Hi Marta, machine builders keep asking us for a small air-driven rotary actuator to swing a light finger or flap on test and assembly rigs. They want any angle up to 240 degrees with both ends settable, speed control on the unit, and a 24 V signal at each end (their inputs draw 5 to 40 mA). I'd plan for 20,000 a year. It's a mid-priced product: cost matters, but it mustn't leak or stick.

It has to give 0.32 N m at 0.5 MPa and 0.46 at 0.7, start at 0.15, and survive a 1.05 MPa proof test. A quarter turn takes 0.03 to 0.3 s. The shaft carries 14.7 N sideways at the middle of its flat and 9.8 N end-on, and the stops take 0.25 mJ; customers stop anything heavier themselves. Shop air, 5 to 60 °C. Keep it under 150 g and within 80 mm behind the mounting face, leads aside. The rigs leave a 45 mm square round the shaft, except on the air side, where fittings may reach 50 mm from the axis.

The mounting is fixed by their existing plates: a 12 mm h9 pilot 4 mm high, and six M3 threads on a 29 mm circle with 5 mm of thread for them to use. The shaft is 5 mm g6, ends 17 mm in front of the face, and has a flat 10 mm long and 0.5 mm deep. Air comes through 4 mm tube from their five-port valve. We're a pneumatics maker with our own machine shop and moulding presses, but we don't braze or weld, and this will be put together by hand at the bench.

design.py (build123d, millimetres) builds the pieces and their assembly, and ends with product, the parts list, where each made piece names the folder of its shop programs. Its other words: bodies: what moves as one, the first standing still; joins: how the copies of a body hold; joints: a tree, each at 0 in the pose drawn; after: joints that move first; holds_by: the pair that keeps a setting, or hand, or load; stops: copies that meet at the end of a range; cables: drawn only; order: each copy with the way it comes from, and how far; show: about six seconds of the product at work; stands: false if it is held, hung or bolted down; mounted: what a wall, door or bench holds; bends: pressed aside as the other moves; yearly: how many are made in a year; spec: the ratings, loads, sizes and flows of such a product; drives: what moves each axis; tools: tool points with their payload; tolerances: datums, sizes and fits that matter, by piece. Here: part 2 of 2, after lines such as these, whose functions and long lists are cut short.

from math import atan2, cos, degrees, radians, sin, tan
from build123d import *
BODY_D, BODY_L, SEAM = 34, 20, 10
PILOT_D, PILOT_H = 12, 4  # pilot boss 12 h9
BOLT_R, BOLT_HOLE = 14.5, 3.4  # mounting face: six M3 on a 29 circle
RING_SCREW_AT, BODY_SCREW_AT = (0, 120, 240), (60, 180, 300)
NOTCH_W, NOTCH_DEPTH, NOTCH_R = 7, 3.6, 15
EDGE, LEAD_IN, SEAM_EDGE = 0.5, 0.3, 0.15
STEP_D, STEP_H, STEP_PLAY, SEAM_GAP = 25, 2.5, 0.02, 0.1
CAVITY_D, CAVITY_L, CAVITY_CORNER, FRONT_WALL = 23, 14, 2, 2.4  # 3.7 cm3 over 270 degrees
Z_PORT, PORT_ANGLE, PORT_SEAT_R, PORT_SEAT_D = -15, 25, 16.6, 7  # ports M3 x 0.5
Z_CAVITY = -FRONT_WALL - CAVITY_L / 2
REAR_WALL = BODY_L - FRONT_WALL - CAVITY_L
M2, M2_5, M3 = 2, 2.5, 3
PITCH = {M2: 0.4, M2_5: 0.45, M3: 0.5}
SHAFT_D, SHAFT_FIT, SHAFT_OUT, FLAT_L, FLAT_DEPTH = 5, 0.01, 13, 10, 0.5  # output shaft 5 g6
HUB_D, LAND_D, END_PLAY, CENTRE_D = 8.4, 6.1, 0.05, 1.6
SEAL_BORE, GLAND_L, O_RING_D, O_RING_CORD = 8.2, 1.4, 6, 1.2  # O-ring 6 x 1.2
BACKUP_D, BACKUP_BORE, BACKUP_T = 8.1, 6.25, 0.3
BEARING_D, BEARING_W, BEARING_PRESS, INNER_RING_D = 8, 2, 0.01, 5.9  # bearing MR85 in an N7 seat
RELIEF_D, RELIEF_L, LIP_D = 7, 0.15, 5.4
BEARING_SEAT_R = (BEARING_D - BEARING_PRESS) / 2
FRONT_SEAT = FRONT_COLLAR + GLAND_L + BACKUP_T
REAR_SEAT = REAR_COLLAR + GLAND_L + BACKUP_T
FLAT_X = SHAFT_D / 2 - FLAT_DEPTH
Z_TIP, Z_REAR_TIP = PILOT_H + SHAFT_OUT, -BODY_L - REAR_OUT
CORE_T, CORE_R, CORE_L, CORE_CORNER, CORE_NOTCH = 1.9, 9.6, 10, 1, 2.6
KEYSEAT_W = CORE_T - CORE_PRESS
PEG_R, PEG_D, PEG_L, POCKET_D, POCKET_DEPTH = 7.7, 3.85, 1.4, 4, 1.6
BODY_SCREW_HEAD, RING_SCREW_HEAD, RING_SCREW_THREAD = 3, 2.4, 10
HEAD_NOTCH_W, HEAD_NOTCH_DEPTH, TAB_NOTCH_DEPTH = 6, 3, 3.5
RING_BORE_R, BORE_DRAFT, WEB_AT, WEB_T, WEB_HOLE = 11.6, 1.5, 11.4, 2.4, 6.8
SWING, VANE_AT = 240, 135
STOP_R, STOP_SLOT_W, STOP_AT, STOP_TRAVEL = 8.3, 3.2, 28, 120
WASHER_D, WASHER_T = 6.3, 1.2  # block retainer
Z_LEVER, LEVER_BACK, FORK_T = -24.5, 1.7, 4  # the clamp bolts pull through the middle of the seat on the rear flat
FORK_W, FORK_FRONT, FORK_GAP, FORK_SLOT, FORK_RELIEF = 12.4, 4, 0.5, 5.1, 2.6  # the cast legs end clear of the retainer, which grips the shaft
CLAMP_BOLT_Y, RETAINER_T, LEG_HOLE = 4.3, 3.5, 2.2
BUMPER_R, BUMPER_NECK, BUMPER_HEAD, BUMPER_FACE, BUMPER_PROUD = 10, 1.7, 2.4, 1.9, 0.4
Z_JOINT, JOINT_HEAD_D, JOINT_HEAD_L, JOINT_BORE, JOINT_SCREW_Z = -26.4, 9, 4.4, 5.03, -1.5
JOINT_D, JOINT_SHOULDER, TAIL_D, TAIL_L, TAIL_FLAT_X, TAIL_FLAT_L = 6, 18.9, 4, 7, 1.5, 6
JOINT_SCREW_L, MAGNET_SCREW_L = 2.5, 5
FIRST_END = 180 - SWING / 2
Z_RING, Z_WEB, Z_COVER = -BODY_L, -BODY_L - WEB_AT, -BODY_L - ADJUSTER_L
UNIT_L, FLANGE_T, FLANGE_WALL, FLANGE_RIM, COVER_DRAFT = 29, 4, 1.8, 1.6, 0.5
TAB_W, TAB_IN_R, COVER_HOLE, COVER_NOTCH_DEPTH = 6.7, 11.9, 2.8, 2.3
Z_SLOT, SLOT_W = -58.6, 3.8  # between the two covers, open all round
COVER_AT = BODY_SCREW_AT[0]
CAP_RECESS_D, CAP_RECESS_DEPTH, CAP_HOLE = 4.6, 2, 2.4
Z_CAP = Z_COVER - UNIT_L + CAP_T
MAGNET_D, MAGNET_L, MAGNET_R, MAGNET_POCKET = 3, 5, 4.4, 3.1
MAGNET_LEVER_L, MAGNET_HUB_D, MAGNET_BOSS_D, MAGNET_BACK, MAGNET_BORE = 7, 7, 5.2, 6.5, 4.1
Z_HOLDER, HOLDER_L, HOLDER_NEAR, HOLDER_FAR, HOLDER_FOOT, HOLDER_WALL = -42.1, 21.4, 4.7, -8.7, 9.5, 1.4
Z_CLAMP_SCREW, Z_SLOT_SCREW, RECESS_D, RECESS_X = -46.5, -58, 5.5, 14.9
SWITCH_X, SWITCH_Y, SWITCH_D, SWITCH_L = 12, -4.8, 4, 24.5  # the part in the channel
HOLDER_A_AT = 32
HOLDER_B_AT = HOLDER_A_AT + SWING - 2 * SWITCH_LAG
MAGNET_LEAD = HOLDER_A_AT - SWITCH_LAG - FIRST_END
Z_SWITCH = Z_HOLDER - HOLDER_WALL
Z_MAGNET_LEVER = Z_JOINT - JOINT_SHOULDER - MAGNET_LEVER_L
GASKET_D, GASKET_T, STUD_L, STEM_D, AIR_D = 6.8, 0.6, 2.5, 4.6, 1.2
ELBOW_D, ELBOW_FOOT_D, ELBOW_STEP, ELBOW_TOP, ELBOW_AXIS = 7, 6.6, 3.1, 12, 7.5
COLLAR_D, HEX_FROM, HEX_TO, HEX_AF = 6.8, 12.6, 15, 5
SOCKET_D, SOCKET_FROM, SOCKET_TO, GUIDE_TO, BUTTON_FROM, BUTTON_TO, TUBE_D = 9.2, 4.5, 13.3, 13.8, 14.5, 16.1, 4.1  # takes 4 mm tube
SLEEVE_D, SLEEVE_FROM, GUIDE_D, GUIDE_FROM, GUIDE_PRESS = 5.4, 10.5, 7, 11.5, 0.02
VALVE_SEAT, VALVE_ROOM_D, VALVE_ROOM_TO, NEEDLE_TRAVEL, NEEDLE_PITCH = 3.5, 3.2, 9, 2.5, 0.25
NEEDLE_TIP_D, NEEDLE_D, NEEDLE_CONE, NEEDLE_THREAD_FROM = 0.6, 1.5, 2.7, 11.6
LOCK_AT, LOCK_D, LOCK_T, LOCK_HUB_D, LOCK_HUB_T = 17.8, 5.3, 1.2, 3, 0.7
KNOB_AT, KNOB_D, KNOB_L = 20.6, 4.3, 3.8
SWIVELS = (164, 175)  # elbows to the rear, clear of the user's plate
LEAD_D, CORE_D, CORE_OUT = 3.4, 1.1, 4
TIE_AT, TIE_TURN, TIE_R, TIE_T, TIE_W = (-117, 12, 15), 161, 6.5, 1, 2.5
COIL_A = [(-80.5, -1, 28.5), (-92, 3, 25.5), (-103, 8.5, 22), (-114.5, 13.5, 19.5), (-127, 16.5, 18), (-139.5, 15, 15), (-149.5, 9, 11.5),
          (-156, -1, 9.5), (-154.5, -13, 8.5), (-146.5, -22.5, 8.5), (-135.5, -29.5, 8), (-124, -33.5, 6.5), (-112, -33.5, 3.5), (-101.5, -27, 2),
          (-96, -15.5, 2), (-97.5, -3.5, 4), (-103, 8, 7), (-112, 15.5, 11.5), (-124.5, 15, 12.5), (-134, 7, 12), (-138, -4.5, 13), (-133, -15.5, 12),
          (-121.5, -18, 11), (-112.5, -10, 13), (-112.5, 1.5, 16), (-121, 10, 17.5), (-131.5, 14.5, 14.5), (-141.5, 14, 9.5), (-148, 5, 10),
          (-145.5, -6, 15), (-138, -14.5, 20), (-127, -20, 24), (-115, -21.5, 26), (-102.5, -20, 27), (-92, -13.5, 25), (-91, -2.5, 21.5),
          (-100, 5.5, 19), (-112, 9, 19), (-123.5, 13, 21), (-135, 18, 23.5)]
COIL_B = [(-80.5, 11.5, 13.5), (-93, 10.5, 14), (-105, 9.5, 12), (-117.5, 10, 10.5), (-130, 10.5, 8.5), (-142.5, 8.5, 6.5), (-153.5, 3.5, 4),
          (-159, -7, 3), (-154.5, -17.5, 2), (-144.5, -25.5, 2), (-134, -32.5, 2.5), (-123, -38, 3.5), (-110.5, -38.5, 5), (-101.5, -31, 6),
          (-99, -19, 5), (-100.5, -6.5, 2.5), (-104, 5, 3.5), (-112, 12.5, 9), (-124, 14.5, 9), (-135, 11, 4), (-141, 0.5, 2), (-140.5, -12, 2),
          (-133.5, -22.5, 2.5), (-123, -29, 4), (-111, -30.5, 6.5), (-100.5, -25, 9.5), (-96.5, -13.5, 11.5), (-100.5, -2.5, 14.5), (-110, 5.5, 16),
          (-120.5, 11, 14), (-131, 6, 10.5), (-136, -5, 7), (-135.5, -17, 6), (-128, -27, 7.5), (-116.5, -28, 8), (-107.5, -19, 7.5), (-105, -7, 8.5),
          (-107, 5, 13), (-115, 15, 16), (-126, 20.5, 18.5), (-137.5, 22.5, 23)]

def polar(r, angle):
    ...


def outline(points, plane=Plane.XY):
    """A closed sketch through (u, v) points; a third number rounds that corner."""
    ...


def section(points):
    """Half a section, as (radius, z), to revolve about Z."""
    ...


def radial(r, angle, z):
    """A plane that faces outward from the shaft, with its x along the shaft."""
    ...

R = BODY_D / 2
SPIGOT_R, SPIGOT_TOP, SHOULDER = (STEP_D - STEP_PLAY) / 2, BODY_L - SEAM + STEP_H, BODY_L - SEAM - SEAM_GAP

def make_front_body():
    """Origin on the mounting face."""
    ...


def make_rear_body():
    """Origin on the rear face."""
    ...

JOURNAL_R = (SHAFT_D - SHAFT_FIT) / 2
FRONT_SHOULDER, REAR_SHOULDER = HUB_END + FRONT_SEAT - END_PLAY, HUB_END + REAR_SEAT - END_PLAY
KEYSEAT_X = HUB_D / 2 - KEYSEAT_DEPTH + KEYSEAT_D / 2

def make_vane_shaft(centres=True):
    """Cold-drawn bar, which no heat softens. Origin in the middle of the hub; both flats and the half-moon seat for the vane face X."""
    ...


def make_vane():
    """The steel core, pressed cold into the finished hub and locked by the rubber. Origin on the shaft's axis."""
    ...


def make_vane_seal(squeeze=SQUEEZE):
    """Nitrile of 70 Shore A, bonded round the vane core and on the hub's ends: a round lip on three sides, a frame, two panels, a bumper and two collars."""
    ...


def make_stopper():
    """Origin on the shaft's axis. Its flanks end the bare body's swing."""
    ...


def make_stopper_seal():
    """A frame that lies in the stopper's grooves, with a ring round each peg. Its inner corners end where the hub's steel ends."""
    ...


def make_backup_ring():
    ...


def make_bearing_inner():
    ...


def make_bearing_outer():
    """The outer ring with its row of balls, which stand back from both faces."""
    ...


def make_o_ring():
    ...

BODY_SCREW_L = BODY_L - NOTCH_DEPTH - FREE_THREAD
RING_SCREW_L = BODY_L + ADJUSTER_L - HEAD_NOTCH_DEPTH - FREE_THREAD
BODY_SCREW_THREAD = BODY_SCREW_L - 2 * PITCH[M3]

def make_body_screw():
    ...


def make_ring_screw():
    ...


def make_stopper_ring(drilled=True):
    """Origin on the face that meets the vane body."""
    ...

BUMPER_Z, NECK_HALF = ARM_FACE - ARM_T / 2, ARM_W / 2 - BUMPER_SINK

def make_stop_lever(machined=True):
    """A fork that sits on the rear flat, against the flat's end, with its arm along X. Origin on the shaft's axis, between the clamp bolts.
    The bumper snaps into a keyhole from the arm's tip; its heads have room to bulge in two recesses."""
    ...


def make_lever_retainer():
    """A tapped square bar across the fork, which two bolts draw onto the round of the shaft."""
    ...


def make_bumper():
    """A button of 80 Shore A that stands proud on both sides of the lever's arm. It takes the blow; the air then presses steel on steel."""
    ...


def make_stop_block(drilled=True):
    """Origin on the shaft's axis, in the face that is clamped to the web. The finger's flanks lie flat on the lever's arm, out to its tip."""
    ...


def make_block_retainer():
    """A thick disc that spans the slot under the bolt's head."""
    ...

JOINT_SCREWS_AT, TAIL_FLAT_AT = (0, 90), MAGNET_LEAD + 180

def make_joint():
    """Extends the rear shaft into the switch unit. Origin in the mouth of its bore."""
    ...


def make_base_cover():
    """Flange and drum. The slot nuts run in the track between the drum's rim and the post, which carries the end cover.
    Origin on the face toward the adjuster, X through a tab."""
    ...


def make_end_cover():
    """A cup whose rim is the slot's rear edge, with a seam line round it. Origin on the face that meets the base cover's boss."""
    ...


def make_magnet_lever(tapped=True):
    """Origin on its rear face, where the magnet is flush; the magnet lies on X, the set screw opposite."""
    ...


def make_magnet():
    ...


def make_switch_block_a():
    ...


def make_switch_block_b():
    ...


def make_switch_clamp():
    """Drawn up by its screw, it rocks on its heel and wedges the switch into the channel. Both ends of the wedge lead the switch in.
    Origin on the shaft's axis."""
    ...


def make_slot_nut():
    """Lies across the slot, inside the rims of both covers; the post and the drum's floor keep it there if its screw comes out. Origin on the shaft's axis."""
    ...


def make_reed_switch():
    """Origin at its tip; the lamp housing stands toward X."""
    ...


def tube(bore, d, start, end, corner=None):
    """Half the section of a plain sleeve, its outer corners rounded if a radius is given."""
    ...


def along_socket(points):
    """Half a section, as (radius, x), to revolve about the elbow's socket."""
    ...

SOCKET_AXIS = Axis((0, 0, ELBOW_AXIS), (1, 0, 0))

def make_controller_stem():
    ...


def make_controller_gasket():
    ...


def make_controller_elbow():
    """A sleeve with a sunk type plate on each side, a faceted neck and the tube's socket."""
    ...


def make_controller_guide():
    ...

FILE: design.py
def make_release_button():
    with BuildPart() as part:
        revolve(along_socket([(TUBE_D / 2, SLEEVE_FROM), (SLEEVE_D / 2, SLEEVE_FROM), (SLEEVE_D / 2 + EDGE, GUIDE_FROM), (SLEEVE_D / 2, GUIDE_FROM),
                              (SLEEVE_D / 2, BUTTON_FROM), (SOCKET_D / 2, BUTTON_FROM, 0.2), (SOCKET_D / 2, BUTTON_TO, 0.6),
                              (TUBE_D / 2 + EDGE, BUTTON_TO), (TUBE_D / 2, BUTTON_TO - EDGE)]), SOCKET_AXIS)
    return part.part


def knurl(d, ribs, z):
    """The grooves of a straight knurl."""
    with BuildSketch(Plane.XY.offset(z)) as sketch:
        with PolarLocations(d / 2 + 0.05, ribs):
            RegularPolygon(0.3, 4)
    return sketch.sketch


def make_needle():
    """The needle with its knurled knob."""
    tip, top = VALVE_SEAT + NEEDLE_TRAVEL - NEEDLE_CONE * (AIR_D - NEEDLE_TIP_D) / (NEEDLE_D - NEEDLE_TIP_D), KNOB_AT + KNOB_L
    with BuildPart() as part:
        revolve(section([(0, tip), (NEEDLE_TIP_D / 2, tip), (NEEDLE_D / 2, tip + NEEDLE_CONE), (NEEDLE_D / 2, NEEDLE_THREAD_FROM),
                         (M2 / 2, NEEDLE_THREAD_FROM), (M2 / 2, KNOB_AT), (KNOB_D / 2, KNOB_AT), (KNOB_D / 2, top - 0.4),
                         (KNOB_D / 2 - 0.4, top), (0, top)]), Axis.Z)
        extrude(knurl(KNOB_D, 18, KNOB_AT), KNOB_L, mode=Mode.SUBTRACT)
    return part.part


def make_lock_nut():
    rim = LOCK_AT + LOCK_HUB_T
    with BuildPart() as part:
        revolve(section([(M2 / 2, LOCK_AT), (LOCK_HUB_D / 2, LOCK_AT), (LOCK_HUB_D / 2, rim), (LOCK_D / 2, rim), (LOCK_D / 2, rim + LOCK_T - 0.2),
                         (LOCK_D / 2 - 0.2, rim + LOCK_T), (M2 / 2, rim + LOCK_T)]), Axis.Z)
        extrude(knurl(LOCK_D, 22, rim), LOCK_T, mode=Mode.SUBTRACT)
    return part.part


# ---------------------------------------------------------------- standard screws


def shank(d, length):
    return [(0, -length), (0.38 * d, -length), (d / 2, 0.12 * d - length), (d / 2, 0)]


def make_cap_screw(d, length):
    """ISO 4762."""
    head, key = {M2: (3.8, 1.5), M3: (5.5, 2.5)}[d]
    with BuildPart() as part:
        revolve(section([*shank(d, length), (head / 2, 0), (head / 2, 0.9 * d), (head / 2 - 0.08 * d, d), (0, d)]), Axis.Z)
        with BuildSketch(Plane.XY.offset(d)):
            RegularPolygon(key / 2, 6, major_radius=False)
        extrude(amount=-0.55 * d, mode=Mode.SUBTRACT)
    return part.part


def make_pan_screw(d, length, head=5, height=2.1):
    """ISO 7045, or a tapping screw with a like head."""
    with BuildPart() as part:
        revolve(section([*shank(d, length), (head / 2, 0), (head / 2, 0.7 * height, 0.5 * height), (0.26 * head, height), (0, height)]), Axis.Z)
        for plane in (Plane.XZ, Plane.YZ):
            extrude(outline([(-0.29 * head, height), (-0.08 * head, 0.35 * height), (0.08 * head, 0.35 * height), (0.29 * head, height)], plane),
                    0.06 * head, both=True, mode=Mode.SUBTRACT)
    return part.part


def make_set_screw(length):
    """ISO 4026, M2."""
    with BuildPart() as part:
        revolve(section([*shank(M2, length), (0, 0)]), Axis.Z)
        with BuildSketch():
            RegularPolygon(0.45, 6, major_radius=False)
        extrude(amount=-0.4 * length, mode=Mode.SUBTRACT)
    return part.part


def make_cable_tie():
    with BuildPart() as part:
        revolve(section(tube(2 * TIE_R, 2 * (TIE_R + TIE_T), -TIE_W / 2, TIE_W / 2, 0.3)), Axis.Z)
        with Locations((-TIE_R - TIE_T / 2, 0, 0)):
            Box(3.5, 4.5, 4.5, align=(Align.MAX, Align.CENTER, Align.CENTER))
    return part.part


# ---------------------------------------------------------------- places

STACK = Plane(origin=(0, 0, R), x_dir=(0, 0, 1), z_dir=(1, 0, 0)).location
FLIP = Rot(180, 0, 0)
HOLDERS = (("A", HOLDER_A_AT, 1), ("B", HOLDER_B_AT, -1))


def at(z, angle=0, r=0):
    """A place on the stack: at level z, turned about the shaft, r from its axis."""
    return STACK * Rot(0, 0, angle) * Pos(r, 0, z)


def outward(z, angle, r):
    """The same, with Z pointing away from the shaft."""
    return STACK * radial(r, angle, z).location


def spot(place, x=0, y=0, z=0):
    return [round(v, 3) for v in (place * Pos(x, y, z)).position]


def way(angle):
    """Straight out from the shaft, in the product's frame."""
    return [0, round(-sin(radians(angle)), 5), round(cos(radians(angle)), 5)]


PORTS = [outward(Z_PORT, side * PORT_ANGLE, PORT_SEAT_R) * Rot(0, 0, swivel) for side, swivel in zip((1, -1), SWIVELS)]
SWITCHES = [at(Z_SWITCH, angle) * Pos(SWITCH_X, hand * SWITCH_Y) for _, angle, hand in HOLDERS]
BEARINGS = [at(FRONT_SEAT - FRONT_WALL), at(REAR_WALL - BODY_L - REAR_SEAT) * FLIP]
MAGNET_AT = VANE_AT + MAGNET_LEAD


def copies(names, *numbers):
    return [f"{name}-{n}" for n in numbers for name in names.split("; ")]


def put(names, source=None, travel=30, **more):
    return {"put": names, **({"from": source, "travel": travel} if source else {}), **more}


def lead(body, switch, coil):
    """A switch's lead through its coil, and the two cores that stand out of its free end."""
    points = [Vector(spot(switch, z=-SWITCH_L)), *map(Vector, coil)]
    ways = [Vector(BACK), *((b - a).normalized() for a, b in zip(points, points[2:])), (points[-1] - points[-2]).normalized()]
    jacket = {"d": LEAD_D, "finish": "light grey plastic", "through": [[body, list(p), list(w)] for p, w in zip(points, ways)]}
    end, on = points[-1], ways[-1]
    aside = on.cross(Vector(0, 0, 1)).normalized() * CORE_D * 0.6
    return [jacket, *({"d": CORE_D, "finish": colour, "through": [[body, list(end + aside * side + on * s), list(on)] for s in (0, CORE_OUT)]}
                      for colour, side in (("blue plastic", 1), ("brown plastic", -1)))]


FORWARD, BACK = [1, 0, 0], [-1, 0, 0]
CONTROLLER = "Controller stem; Controller gasket; Controller elbow; Controller guide; Release button; Needle; Lock nut"
CONTROLLER_NAME = "elbow speed controller AS1201F, meter-out needle valve, M3 to 4 mm push-in tube, 1 MPa"
BEARING_NAME = "ball bearing MR85 5x8x2"
GREASE, SEALANT = "lithium soap grease NLGI 2", "anaerobic flange sealant"
BEIGE, SATIN = "#c9c8b4 plastic", "satin aluminium"
TO_FIRST_END, TO_LAST_END = FIRST_END - VANE_AT, FIRST_END + SWING - VANE_AT
# Each block slides until it meets the other, and both can go right round the drum, one behind the other.
# Reed facing reed they come to 40 degrees apart; a switch stays on over 110 degrees of the shaft, which covers shorter swings.
SWITCH_RANGES = {"A": [-79.8, 135], "B": [-135, 79.8]}


def thread(male, d, start, end, pitch=None):
    return {"male": male, "d": d, "pitch": pitch or PITCH[d], "from": list(start), "to": list(end)}


def half_tolerances(floor, seat, way_out):
    """Cavity, floor, seal bore, bearing seat and bearing shoulder of a body half, all taken from the split and cut in one chucking with it."""
    return [{"at": [0, CAVITY_D / 2, floor - way_out * (CAVITY_CORNER + 1)], "size": "H8", "position": 0.02, "ra": 0.8},
            {"at": [0, PEG_R, floor], "place": 0.02, "ra": 0.8},
            {"at": [0, SEAL_BORE / 2, floor + way_out * (seat - GLAND_L / 2)], "size": "H8", "ra": 0.8},
            {"at": [BEARING_SEAT_R, 0, floor + way_out * (seat + BEARING_W / 2)], "size": "JS7", "position": 0.02},
            {"at": [0, (RELIEF_D + BEARING_D) / 4, floor + way_out * (seat + BEARING_W)], "place": 0.015}]


SPLIT_R, SHOULDER_R = (CAVITY_D + STEP_D) / 4, (SHAFT_D + LAND_D) / 4

if __name__ == "__main__":
    inner_ring, outer_ring, backup_ring, o_ring = make_bearing_inner(), make_bearing_outer(), make_backup_ring(), make_o_ring()
    body_screw, ring_screw, joint_screw = make_body_screw(), make_ring_screw(), make_set_screw(JOINT_SCREW_L)
    lever_bolt, block_bolt = make_cap_screw(M2, 10), make_cap_screw(M3, 8)
    long_pan_screw, short_pan_screw = make_pan_screw(M2_5, 10), make_pan_screw(M2_5, 5)
    stop_block, block_retainer = make_stop_block(), make_block_retainer()
    reed_switch, switch_clamp, slot_nut = make_reed_switch(), make_switch_clamp(), make_slot_nut()
    stem, gasket, elbow, guide = make_controller_stem(), make_controller_gasket(), make_controller_elbow(), make_controller_guide()
    button, needle, lock_nut = make_release_button(), make_needle(), make_lock_nut()
    assembly = Compound(children=[
        at(0) * make_front_body(),  # Front body-1
        at(-BODY_L) * make_rear_body(),  # Rear body-1
        at(Z_CAVITY, VANE_AT) * make_vane_shaft(),  # Vane shaft-1
        at(Z_CAVITY, VANE_AT) * make_vane(),  # Vane-1
        at(Z_CAVITY, VANE_AT) * make_vane_seal(),  # Vane seal-1
        at(Z_CAVITY) * make_stopper(),  # Stopper-1
        at(Z_CAVITY) * make_stopper_seal(),  # Stopper seal-1
        *[place * inner_ring for place in BEARINGS],  # Bearing inner ring
        *[place * outer_ring for place in BEARINGS],  # Bearing outer ring
        *[place * Pos(0, 0, -BACKUP_T) * backup_ring for place in BEARINGS],  # Back-up ring
        *[place * Pos(0, 0, -BACKUP_T - O_RING_CORD / 2) * o_ring for place in BEARINGS],  # O-ring
        *[at(NOTCH_DEPTH - BODY_L, a, BOLT_R) * FLIP * body_screw for a in BODY_SCREW_AT],  # Body screw
        at(Z_RING) * make_stopper_ring(),  # Stopper ring-1
        *[at(Z_COVER + HEAD_NOTCH_DEPTH, a, BOLT_R) * FLIP * ring_screw for a in RING_SCREW_AT],  # Ring screw
        at(Z_LEVER, VANE_AT) * make_stop_lever(),  # Stop lever-1
        at(Z_LEVER + BUMPER_Z, VANE_AT, BUMPER_R) * Rot(90, 0, 0) * make_bumper(),  # Bumper-1
        outward(Z_LEVER, VANE_AT + 180, SHAFT_D / 2) * make_lever_retainer(),  # Lever retainer-1
        *[outward(Z_LEVER, VANE_AT, FORK_FRONT) * Pos(0, y) * lever_bolt for y in (CLAMP_BOLT_Y, -CLAMP_BOLT_Y)],  # Lever bolt, thread lock
        *[at(Z_WEB, a) * stop_block for a in (STOP_AT, -STOP_AT)],  # Stop block
        *[at(Z_WEB - WEB_T, a, STOP_R) * FLIP * block_retainer for a in (STOP_AT, -STOP_AT)],  # Block retainer
        *[at(Z_WEB - WEB_T - WASHER_T, a, STOP_R) * FLIP * block_bolt for a in (STOP_AT, -STOP_AT)],  # Block bolt
        at(Z_JOINT, VANE_AT) * make_joint(),  # Joint-1
        *[outward(Z_JOINT + JOINT_SCREW_Z, VANE_AT + a, r + JOINT_SCREW_L) * joint_screw for a, r in zip(JOINT_SCREWS_AT, (FLAT_X, SHAFT_D / 2))],  # Joint set screw, thread lock
        outward(Z_MAGNET_LEVER + MAGNET_LEVER_L / 2, MAGNET_AT + 180, TAIL_FLAT_X + MAGNET_SCREW_L) * make_set_screw(MAGNET_SCREW_L),  # Magnet set screw, thread lock-1
        at(Z_MAGNET_LEVER, MAGNET_AT) * FLIP * make_magnet_lever(),  # Magnet lever-1
        at(Z_MAGNET_LEVER, MAGNET_AT, MAGNET_R) * make_magnet(),  # Magnet-1
        at(Z_COVER, COVER_AT) * make_base_cover(),  # Base cover-1
        *[at(Z_COVER - FLANGE_T + COVER_NOTCH_DEPTH, a, BOLT_R) * FLIP * long_pan_screw for a in BODY_SCREW_AT],  # Cover screw
        at(Z_CAP) * make_end_cover(),  # End cover-1
        at(Z_COVER - UNIT_L + CAP_RECESS_DEPTH) * FLIP * make_pan_screw(2.2, 6.5, 4.2, 1.8),  # End cover screw-1
        at(Z_HOLDER, HOLDER_A_AT) * make_switch_block_a(),  # Switch block A-1
        at(Z_HOLDER, HOLDER_B_AT) * make_switch_block_b(),  # Switch block B-1
        *[place * reed_switch for place in SWITCHES],  # Reed switch
        *[at(Z_CLAMP_SCREW, a) * Rot(90 - 90 * hand, 0, 0) * switch_clamp for _, a, hand in HOLDERS],  # Switch clamp
        *[outward(Z_CLAMP_SCREW, a, RECESS_X) * short_pan_screw for _, a, _ in HOLDERS],  # Clamp screw
        *[at(Z_SLOT_SCREW, a) * slot_nut for _, a, _ in HOLDERS],  # Slot nut
        *[outward(Z_SLOT_SCREW, a, RECESS_X) * long_pan_screw for _, a, _ in HOLDERS],  # Slot screw
        *[place * stem for place in PORTS],  # Controller stem
        *[place * gasket for place in PORTS],  # Controller gasket
        *[place * elbow for place in PORTS],  # Controller elbow
        *[place * guide for place in PORTS],  # Controller guide
        *[place * button for place in PORTS],  # Release button
        *[place * needle for place in PORTS],  # Needle
        *[place * lock_nut for place in PORTS],  # Lock nut
        Plane(origin=TIE_AT, x_dir=(0, 0, 1), z_dir=(*polar(1, TIE_TURN), 0)).location * make_cable_tie(),  # Cable tie-1
    ])

product = {
    "name": "Pneumatic vane rotary actuator, 34 mm, with angle adjuster and reed switches",
    "yearly": 20000,
    "pieces": {
        "Front body": {"folder": "front_body", "material": "aluminium 6061-T6", "finish": SATIN,
                       "threads": [thread(False, M3, (*polar(BOLT_R, a), 0), (*polar(BOLT_R, a), -SEAM)) for a in RING_SCREW_AT + BODY_SCREW_AT]},
        "Rear body": {"folder": "rear_body", "material": "aluminium 6061-T6", "finish": SATIN},
        "Vane shaft": {"folder": "vane_shaft", "material": "stainless steel 304", "finish": "stainless steel"},
        "Vane": {"folder": "vane", "material": "stainless steel 304", "finish": "stainless steel"},
        "Vane seal": {"folder": "vane_seal", "material": "rubber NBR", "finish": "black rubber"},
        "Stopper": {"folder": "stopper", "material": "acetal (POM)", "finish": "white plastic"},
        "Stopper seal": {"folder": "stopper_seal", "material": "rubber NBR", "finish": "black rubber"},
        "Back-up ring": {"folder": "backup_ring", "material": "stainless steel 304", "finish": "stainless steel"},
        "Body screw": {"folder": "body_screw", "material": "stainless steel 304", "finish": "stainless steel",
                       "threads": [thread(True, M3, (0, 0, BODY_SCREW_THREAD - BODY_SCREW_L), (0, 0, -BODY_SCREW_L))]},
        "Ring screw": {"folder": "ring_screw", "material": "stainless steel 304", "finish": "stainless steel",
                       "threads": [thread(True, M3, (0, 0, RING_SCREW_THREAD - RING_SCREW_L), (0, 0, -RING_SCREW_L))]},
        "Stopper ring": {"folder": "stopper_ring", "material": "aluminium A380", "finish": "#b4b0ae matt aluminium"},
        "Stop lever": {"folder": "stop_lever", "material": "alloy steel 42CrMo4", "finish": "blackened steel"},
        "Lever retainer": {"folder": "lever_retainer", "material": "structural steel S355", "finish": "zinc steel"},
        "Bumper": {"folder": "bumper", "material": "rubber NBR", "finish": "black rubber"},
        "Stop block": {"folder": "stop_block", "material": "alloy steel 42CrMo4", "finish": "zinc steel"},
        "Block retainer": {"folder": "block_retainer", "material": "steel DC01", "finish": "zinc steel"},
        "Joint": {"folder": "joint", "material": "stainless steel 304", "finish": "stainless steel"},  # not magnetic, as the magnet lies beside it
        "Magnet lever": {"folder": "magnet_lever", "material": "PBT-GF30", "finish": BEIGE},
        "Base cover": {"folder": "base_cover", "material": "PBT-GF30", "finish": BEIGE},
        "End cover": {"folder": "end_cover", "material": "PBT-GF30", "finish": BEIGE},
        "Switch block A": {"folder": "switch_block_a", "material": "PBT-GF30", "finish": BEIGE},
        "Switch block B": {"folder": "switch_block_b", "material": "PBT-GF30", "finish": BEIGE},
        "Switch clamp": {"folder": "switch_clamp", "material": "aluminium 6063-T6", "finish": "aluminium"},
        "Slot nut": {"folder": "slot_nut", "material": "sintered stainless steel", "finish": "stainless steel"},
        "Bearing inner ring": {"bought": BEARING_NAME, "material": "bearing steel 100Cr6", "finish": "steel", "grams": 0.1},
        "Bearing outer ring": {"bought": BEARING_NAME, "material": "bearing steel 100Cr6", "finish": "steel", "grams": 0.2},
        "O-ring": {"bought": "ORING 6x1.2", "material": "rubber NBR"},
        "Lever bolt, thread lock": {"bought": "ISO4762 M2x10", "finish": "stainless steel"},
        "Block bolt": {"bought": "ISO4762 M3x8", "finish": "stainless steel"},
        "Joint set screw, thread lock": {"bought": "ISO4026 M2x2.5", "finish": "stainless steel"},
        "Magnet set screw, thread lock": {"bought": "ISO4026 M2x5", "finish": "stainless steel"},
        "Magnet": {"bought": "MAGNET 3x5"},
        "Cover screw": {"bought": "ISO7045 M2.5x10", "finish": "stainless steel"},
        "Slot screw": {"bought": "ISO7045 M2.5x10", "finish": "stainless steel"},
        "Clamp screw": {"bought": "ISO7045 M2.5x5", "finish": "stainless steel"},
        "End cover screw": {"bought": "TAPPING 2.2x6.5", "finish": "stainless steel"},
        "Reed switch": {"bought": "reed switch D-93A with lamp, two-wire, 24 V DC 5 to 40 mA, 0.5 m lead", "material": "PBT-GF30", "finish": "#333133 plastic", "grams": 1},  # grams without the lead
        "Controller stem": {"bought": CONTROLLER_NAME, "material": "brass C360", "finish": "nickel", "grams": 1.8,
                            "threads": [thread(True, M3, (0, 0, 0), (0, 0, -STUD_L)), thread(False, M2, (0, 0, HEX_TO), (0, 0, VALVE_ROOM_TO), NEEDLE_PITCH)]},
        "Controller gasket": {"bought": CONTROLLER_NAME, "material": "rubber NBR", "finish": "black rubber", "grams": 0.05},
        "Controller elbow": {"bought": CONTROLLER_NAME, "material": "PBT-GF30", "finish": "#e4e2e4 plastic", "grams": 1},
        "Controller guide": {"bought": CONTROLLER_NAME, "material": "stainless steel 304", "finish": "stainless steel", "grams": 0.15},
        "Release button": {"bought": CONTROLLER_NAME, "material": "acetal (POM)", "finish": "#e2e3dc plastic", "grams": 0.15},
        "Needle": {"bought": CONTROLLER_NAME, "material": "brass C360", "finish": "nickel", "grams": 0.7,
                   "threads": [thread(True, M2, (0, 0, KNOB_AT), (0, 0, NEEDLE_THREAD_FROM), NEEDLE_PITCH)]},
        "Lock nut": {"bought": CONTROLLER_NAME, "material": "brass C360", "finish": "nickel", "grams": 0.2,
                     "threads": [thread(False, M2, (0, 0, LOCK_AT), (0, 0, LOCK_AT + LOCK_HUB_T + LOCK_T), NEEDLE_PITCH)]},
        "Cable tie": {"bought": "cable tie 2.5 x 100, trimmed", "material": "PA6", "finish": "black plastic", "grams": 0.2},
    },
    "bodies": {
        "body": ["Front body-1", "Rear body-1"],
        "shaft": [*copies("Vane shaft; Vane; Vane seal; Stop lever; Bumper; Lever retainer; Joint; Magnet lever; Magnet; Magnet set screw, thread lock", 1),
                  *copies("Bearing inner ring; Lever bolt, thread lock; Joint set screw, thread lock", 1, 2)],
        **{f"stop {side}": copies("Stop block; Block retainer; Block bolt", n) for n, side in enumerate("AB", 1)},
        **{f"switch {side}": [f"Switch block {side}-1", *copies("Reed switch; Switch clamp; Clamp screw; Slot nut; Slot screw", n)] for n, side in enumerate("AB", 1)},
        **{f"needle {side}": copies("Needle; Lock nut", n) for n, side in enumerate("AB", 1)},
    },
    # The glue between the body halves is the anaerobic sealant in their spigot; the screws carry the load.
    "joins": [
        ["Bearing outer ring-1", "Front body-1", "press"], ["Bearing outer ring-2", "Rear body-1", "press"],
        ["Front body-1", "Rear body-1", "glue"],
        ["Vane-1", "Vane shaft-1", "press"], ["Vane seal-1", "Vane-1", "overmould"], ["Vane seal-1", "Vane shaft-1", "overmould"],
        ["Magnet-1", "Magnet lever-1", "glue"],
        *[[f"Controller guide-{n}", f"Controller elbow-{n}", "press"] for n in (1, 2)],
    ],
    "joints": [
        {"name": "swing", "type": "hinge", "on": "body", "moves": "shaft", "at": spot(at(Z_CAVITY)), "axis": FORWARD, "range": [TO_FIRST_END, TO_LAST_END]},
        # The stops are set with the air off and the switch unit taken off by its three screws.
        {"name": "stop A", "type": "hinge", "on": "body", "moves": "stop A", "at": spot(at(Z_WEB)), "axis": FORWARD, "range": [0, STOP_TRAVEL],
         "after": {"swing": TO_LAST_END}, "holds_by": ["Stop block-1", "Stopper ring-1"]},
        {"name": "stop B", "type": "hinge", "on": "body", "moves": "stop B", "at": spot(at(Z_WEB)), "axis": FORWARD, "range": [-STOP_TRAVEL, 0],
         "after": {"swing": TO_FIRST_END}, "holds_by": ["Stop block-2", "Stopper ring-1"]},
        *[{"name": f"switch {side}", "type": "hinge", "on": "body", "moves": f"switch {side}", "at": spot(at(Z_SLOT)), "axis": FORWARD,
           "range": SWITCH_RANGES[side], "holds_by": [f"Switch block {side}-1", "Base cover-1"]}
          for side in "AB"],
        *[{"name": f"needle {side}", "type": "screw", "on": "body", "moves": f"needle {side}", "at": spot(port, z=HEX_TO), "axis": way(angle),
           "pitch": NEEDLE_PITCH, "range": [-360 * NEEDLE_TRAVEL / NEEDLE_PITCH, 0], "holds_by": [f"Needle-{n}", f"Controller stem-{n}"]}
          for n, side, port, angle in zip((1, 2), "AB", PORTS, (PORT_ANGLE, -PORT_ANGLE))],
    ],
    "stops": [{"joint": "swing", "at": TO_FIRST_END, "between": ["Stop lever-1", "Stop block-1"]},
              {"joint": "swing", "at": TO_LAST_END, "between": ["Stop lever-1", "Stop block-2"]}],
    "bends": [["Bumper-1", "Stop block-1"], ["Bumper-1", "Stop block-2"]],
    # The vane is the motor: 783 mm3 x pressure, 0.12 N m at 0.15 MPa, 0.39 at 0.5 (rated), 0.55 at 0.7 (peak); 90 degrees in 0.03 s.
    # The greased seals take 0.07 N m of it to break away and at 0.5 MPa, and 0.09 at 0.7.
    "drives": [{"joint": "swing", "by": ["Rear body-1", "Vane-1"], "rated": 0.32, "peak": 0.46, "speed": 3000, "brake": False}],
    # The payload is the static radial load on a level shaft (1 kg upright). A swung load may bring 0.25 mJ to the stops:
    # 4.6e-6 kg m2 at 90 degrees in 0.3 s. More inertia is throttled by the needles and stopped outside.
    "tools": [{"on": "Vane shaft-1", "at": spot(at(Z_TIP - FLAT_L / 2)), "payload_kg": 1.5}],
    # Supply: air at 0.15 to 0.7 MPa from the host's five-port valve, through 4 mm tubes, to controllers A and B; the host's stop dumps it.
    # Rail: 24 V DC from the host's controller, 5 to 40 mA a switch.
    # Reed switch A (first end) and B (last end): each on one input of the host by its own lead, brown plus, blue minus.
    "cables": [*lead("switch A", SWITCHES[0], COIL_A), *lead("switch B", SWITCHES[1], COIL_B)],
    "order": [
        put(["Rear body-1"]),
        put(copies("Bearing outer ring; Bearing inner ring", 2), FORWARD),
        put(["Back-up ring-2"], FORWARD),
        {"group": "vane", "steps": [put(["Vane shaft-1"]), put(["Vane-1"], way(VANE_AT)), put(["Vane seal-1"], in_place="poured"),
                                    put(["O-ring-1"], FORWARD), put(["O-ring-2"], BACK)]},
        put(["@vane"], FORWARD, apply=f"{GREASE} on lip, collars, hub, O-rings, cavity and seal bore"),
        {"group": "stopper", "steps": [put(["Stopper-1"]), put(["Stopper seal-1"], in_place="opened")]},
        put(["@stopper"], FORWARD, 45, apply=f"{GREASE} on the stopper's seal"),
        {"group": "front", "steps": [put(["Front body-1"]), put(copies("Bearing outer ring; Bearing inner ring", 1), BACK), put(["Back-up ring-1"], BACK)]},
        put(["@front"], FORWARD, apply=f"{GREASE} in cavity and seal bore; {SEALANT} round the outside of the spigot, which the recess wipes away from the bore"),
        put(copies("Body screw", 1, 2, 3), BACK),  # 0.8 N m; once cured, tested for leaks at 1.05 MPa and for starting at 0.15
        {"group": "lever", "steps": [put(["Stop lever-1"]), put(["Bumper-1"], way(VANE_AT))]},
        put(["@lever"], way(VANE_AT)),
        put(["Lever retainer-1"], way(VANE_AT + 180)),
        put(copies("Lever bolt, thread lock", 1, 2), way(VANE_AT)),  # 0.16 N m
        put(["Joint-1"], BACK),
        *[put([f"Joint set screw, thread lock-{n}"], way(VANE_AT + angle)) for n, angle in enumerate(JOINT_SCREWS_AT, 1)],

        {"group": "adjuster", "steps": [put(["Stopper ring-1"]), put(copies("Stop block", 1, 2), FORWARD),
                                        put(copies("Block retainer", 1, 2), BACK), put(copies("Block bolt", 1, 2), BACK)]},  # 1.1 N m, once the angle is set
        put(["@adjuster"], BACK, 40),
        put(copies("Ring screw", 1, 2, 3), BACK, 50),  # 0.8 N m
        {"group": "magnet", "steps": [put(["Magnet lever-1"]), put(["Magnet-1"], BACK)]},
        put(["@magnet"], BACK),
        put(["Magnet set screw, thread lock-1"], way(MAGNET_AT + 180)),
        put(["Base cover-1"], BACK),
        put(copies("Cover screw", 1, 2, 3), BACK, 40),  # 0.2 N m
        # Each block slides onto the drum with its nut already on the slack slot screw.
        *[step for n, (side, angle, _) in enumerate(HOLDERS, 1) for step in (
            {"group": f"switch {side}", "steps": [put([f"Switch block {side}-1"]), put([f"Reed switch-{n}"], BACK),
                                                  put([f"Switch clamp-{n}"], way(angle + 180)), put([f"Clamp screw-{n}"], way(angle)),  # 0.2 N m
                                                  put([f"Slot nut-{n}"], way(angle + 180)), put([f"Slot screw-{n}"], way(angle))]},
            put([f"@switch {side}"], BACK, 40))],
        put(["End cover-1"], BACK),
        put(["End cover screw-1"], BACK),  # then the switches are set, and the slot screws tightened to 0.2 N m
        put(copies(CONTROLLER, 1), way(PORT_ANGLE)),
        put(copies(CONTROLLER, 2), way(-PORT_ANGLE)),
        put(["Cable tie-1"], in_place="tied"),
    ],
    "show": [{"move": {"swing": end}, "seconds": seconds} for end, seconds in ((TO_FIRST_END, 0.8), (TO_LAST_END, 1.4), (TO_FIRST_END, 1.4), (TO_LAST_END, 1.4), (0, 1))],
    # Worst cases: the spigot has 0.01 to 0.05 of play, the outer seam stands 0.04 to 0.16 open, the shaft has 0.05 to 0.15 of end play,
    # and the vane's core is 0.01 to 0.07 tight.
    "tolerances": {
        "Front body": {"general": "ISO 2768-mK", "datums": [[0, SPLIT_R, STEP_H - SEAM], [0, STEP_D / 2, STEP_H / 2 - SEAM]],
                       "features": [{"at": [0, STEP_D / 2, STEP_H / 2 - SEAM], "size": "H7"},
                                    {"at": [0, SPLIT_R, STEP_H - SEAM], "place": 0.01, "ra": 0.4},
                                    {"at": [0, BOLT_R, -SEAM], "place": 0.03},
                                    {"at": [PILOT_D / 2, 0, PILOT_H / 2], "size": "h9", "position": 0.05},
                                    *half_tolerances(-FRONT_WALL, FRONT_SEAT, 1)]},
        "Rear body": {"general": "ISO 2768-mK", "datums": [[0, SPLIT_R, SPIGOT_TOP], [0, SPIGOT_R, SPIGOT_TOP - STEP_H / 2]],
                      "features": [{"at": [0, SPIGOT_R, SPIGOT_TOP - STEP_H / 2], "size": "js7"},
                                   {"at": [0, SPLIT_R, SPIGOT_TOP], "place": 0.01, "ra": 0.4},
                                   {"at": [0, BOLT_R, SHOULDER], "place": 0.03},
                                   *half_tolerances(REAR_WALL, REAR_SEAT, -1)]},
        "Vane shaft": {"general": "ISO 2768-mK", "datums": [[0, SHOULDER_R, FRONT_SHOULDER], [0, JOURNAL_R, FRONT_SHOULDER + BEARING_W / 2]],
                       "features": [{"at": [0, SHOULDER_R, -REAR_SHOULDER], "place": 0.02},
                                    {"at": [0, HUB_D / 2, 0], "size": "h8", "position": 0.02, "ra": 0.4},
                                    *[feature for way_out, shoulder in ((1, FRONT_SHOULDER), (-1, REAR_SHOULDER)) for feature in (
                                        {"at": [0, JOURNAL_R, way_out * (shoulder + BEARING_W / 2)], "size": [-0.002, 0.006], "position": 0.01},  # 5 g6
                                        {"at": [0, LAND_D / 2, way_out * (shoulder - GLAND_L / 2)], "size": "h7", "ra": 0.4})],
                                    *[{"at": [KEYSEAT_X / 2, side * KEYSEAT_W / 2, 0], "place": 0.01} for side in (1, -1)]]},
        "Vane": {"general": "ISO 2768-mK", "datums": [[HUB_D / 2, -CORE_T / 2, 0]], "features": [{"at": [HUB_D / 2, CORE_T / 2, 0], "place": 0.01}]},
    },
    "stands": False,
    "mounted": ["Front body-1"],
    "spec": {
        "grams": 133,
        "volts": 24,
        "celsius": [5, 60],
        "mates": [["Front body-1", "PCD 29"], ["Front body-1", "M3"]],
        "loads": [{"on": "Vane shaft-1", "newtons": 14.7, "way": [0, 0, -1], "at": spot(at(Z_TIP - FLAT_L / 2))},
                  {"on": "Vane shaft-1", "newtons": 9.8, "way": BACK, "at": spot(at(Z_TIP))},
                  {"joint": "swing", "newton_metres": 0.46},
                  {"in": "Rear body-1", "bar": 10.5}, {"in": "Front body-1", "bar": 10.5}],
        "flows": [{"of": "air", "bar": 7, "in": spot(port, SOCKET_TO, z=ELBOW_AXIS), "out": spot(at(Z_PORT + 1, angle, CORE_R)),
                   "open": {f"needle {side}": 0}, "shut": {f"needle {side}": -360 * NEEDLE_TRAVEL / NEEDLE_PITCH}, "bore": 0.6}
                  for side, port, angle in zip("AB", PORTS, (PORT_ANGLE + 10, -PORT_ANGLE - 10))],
    },
}
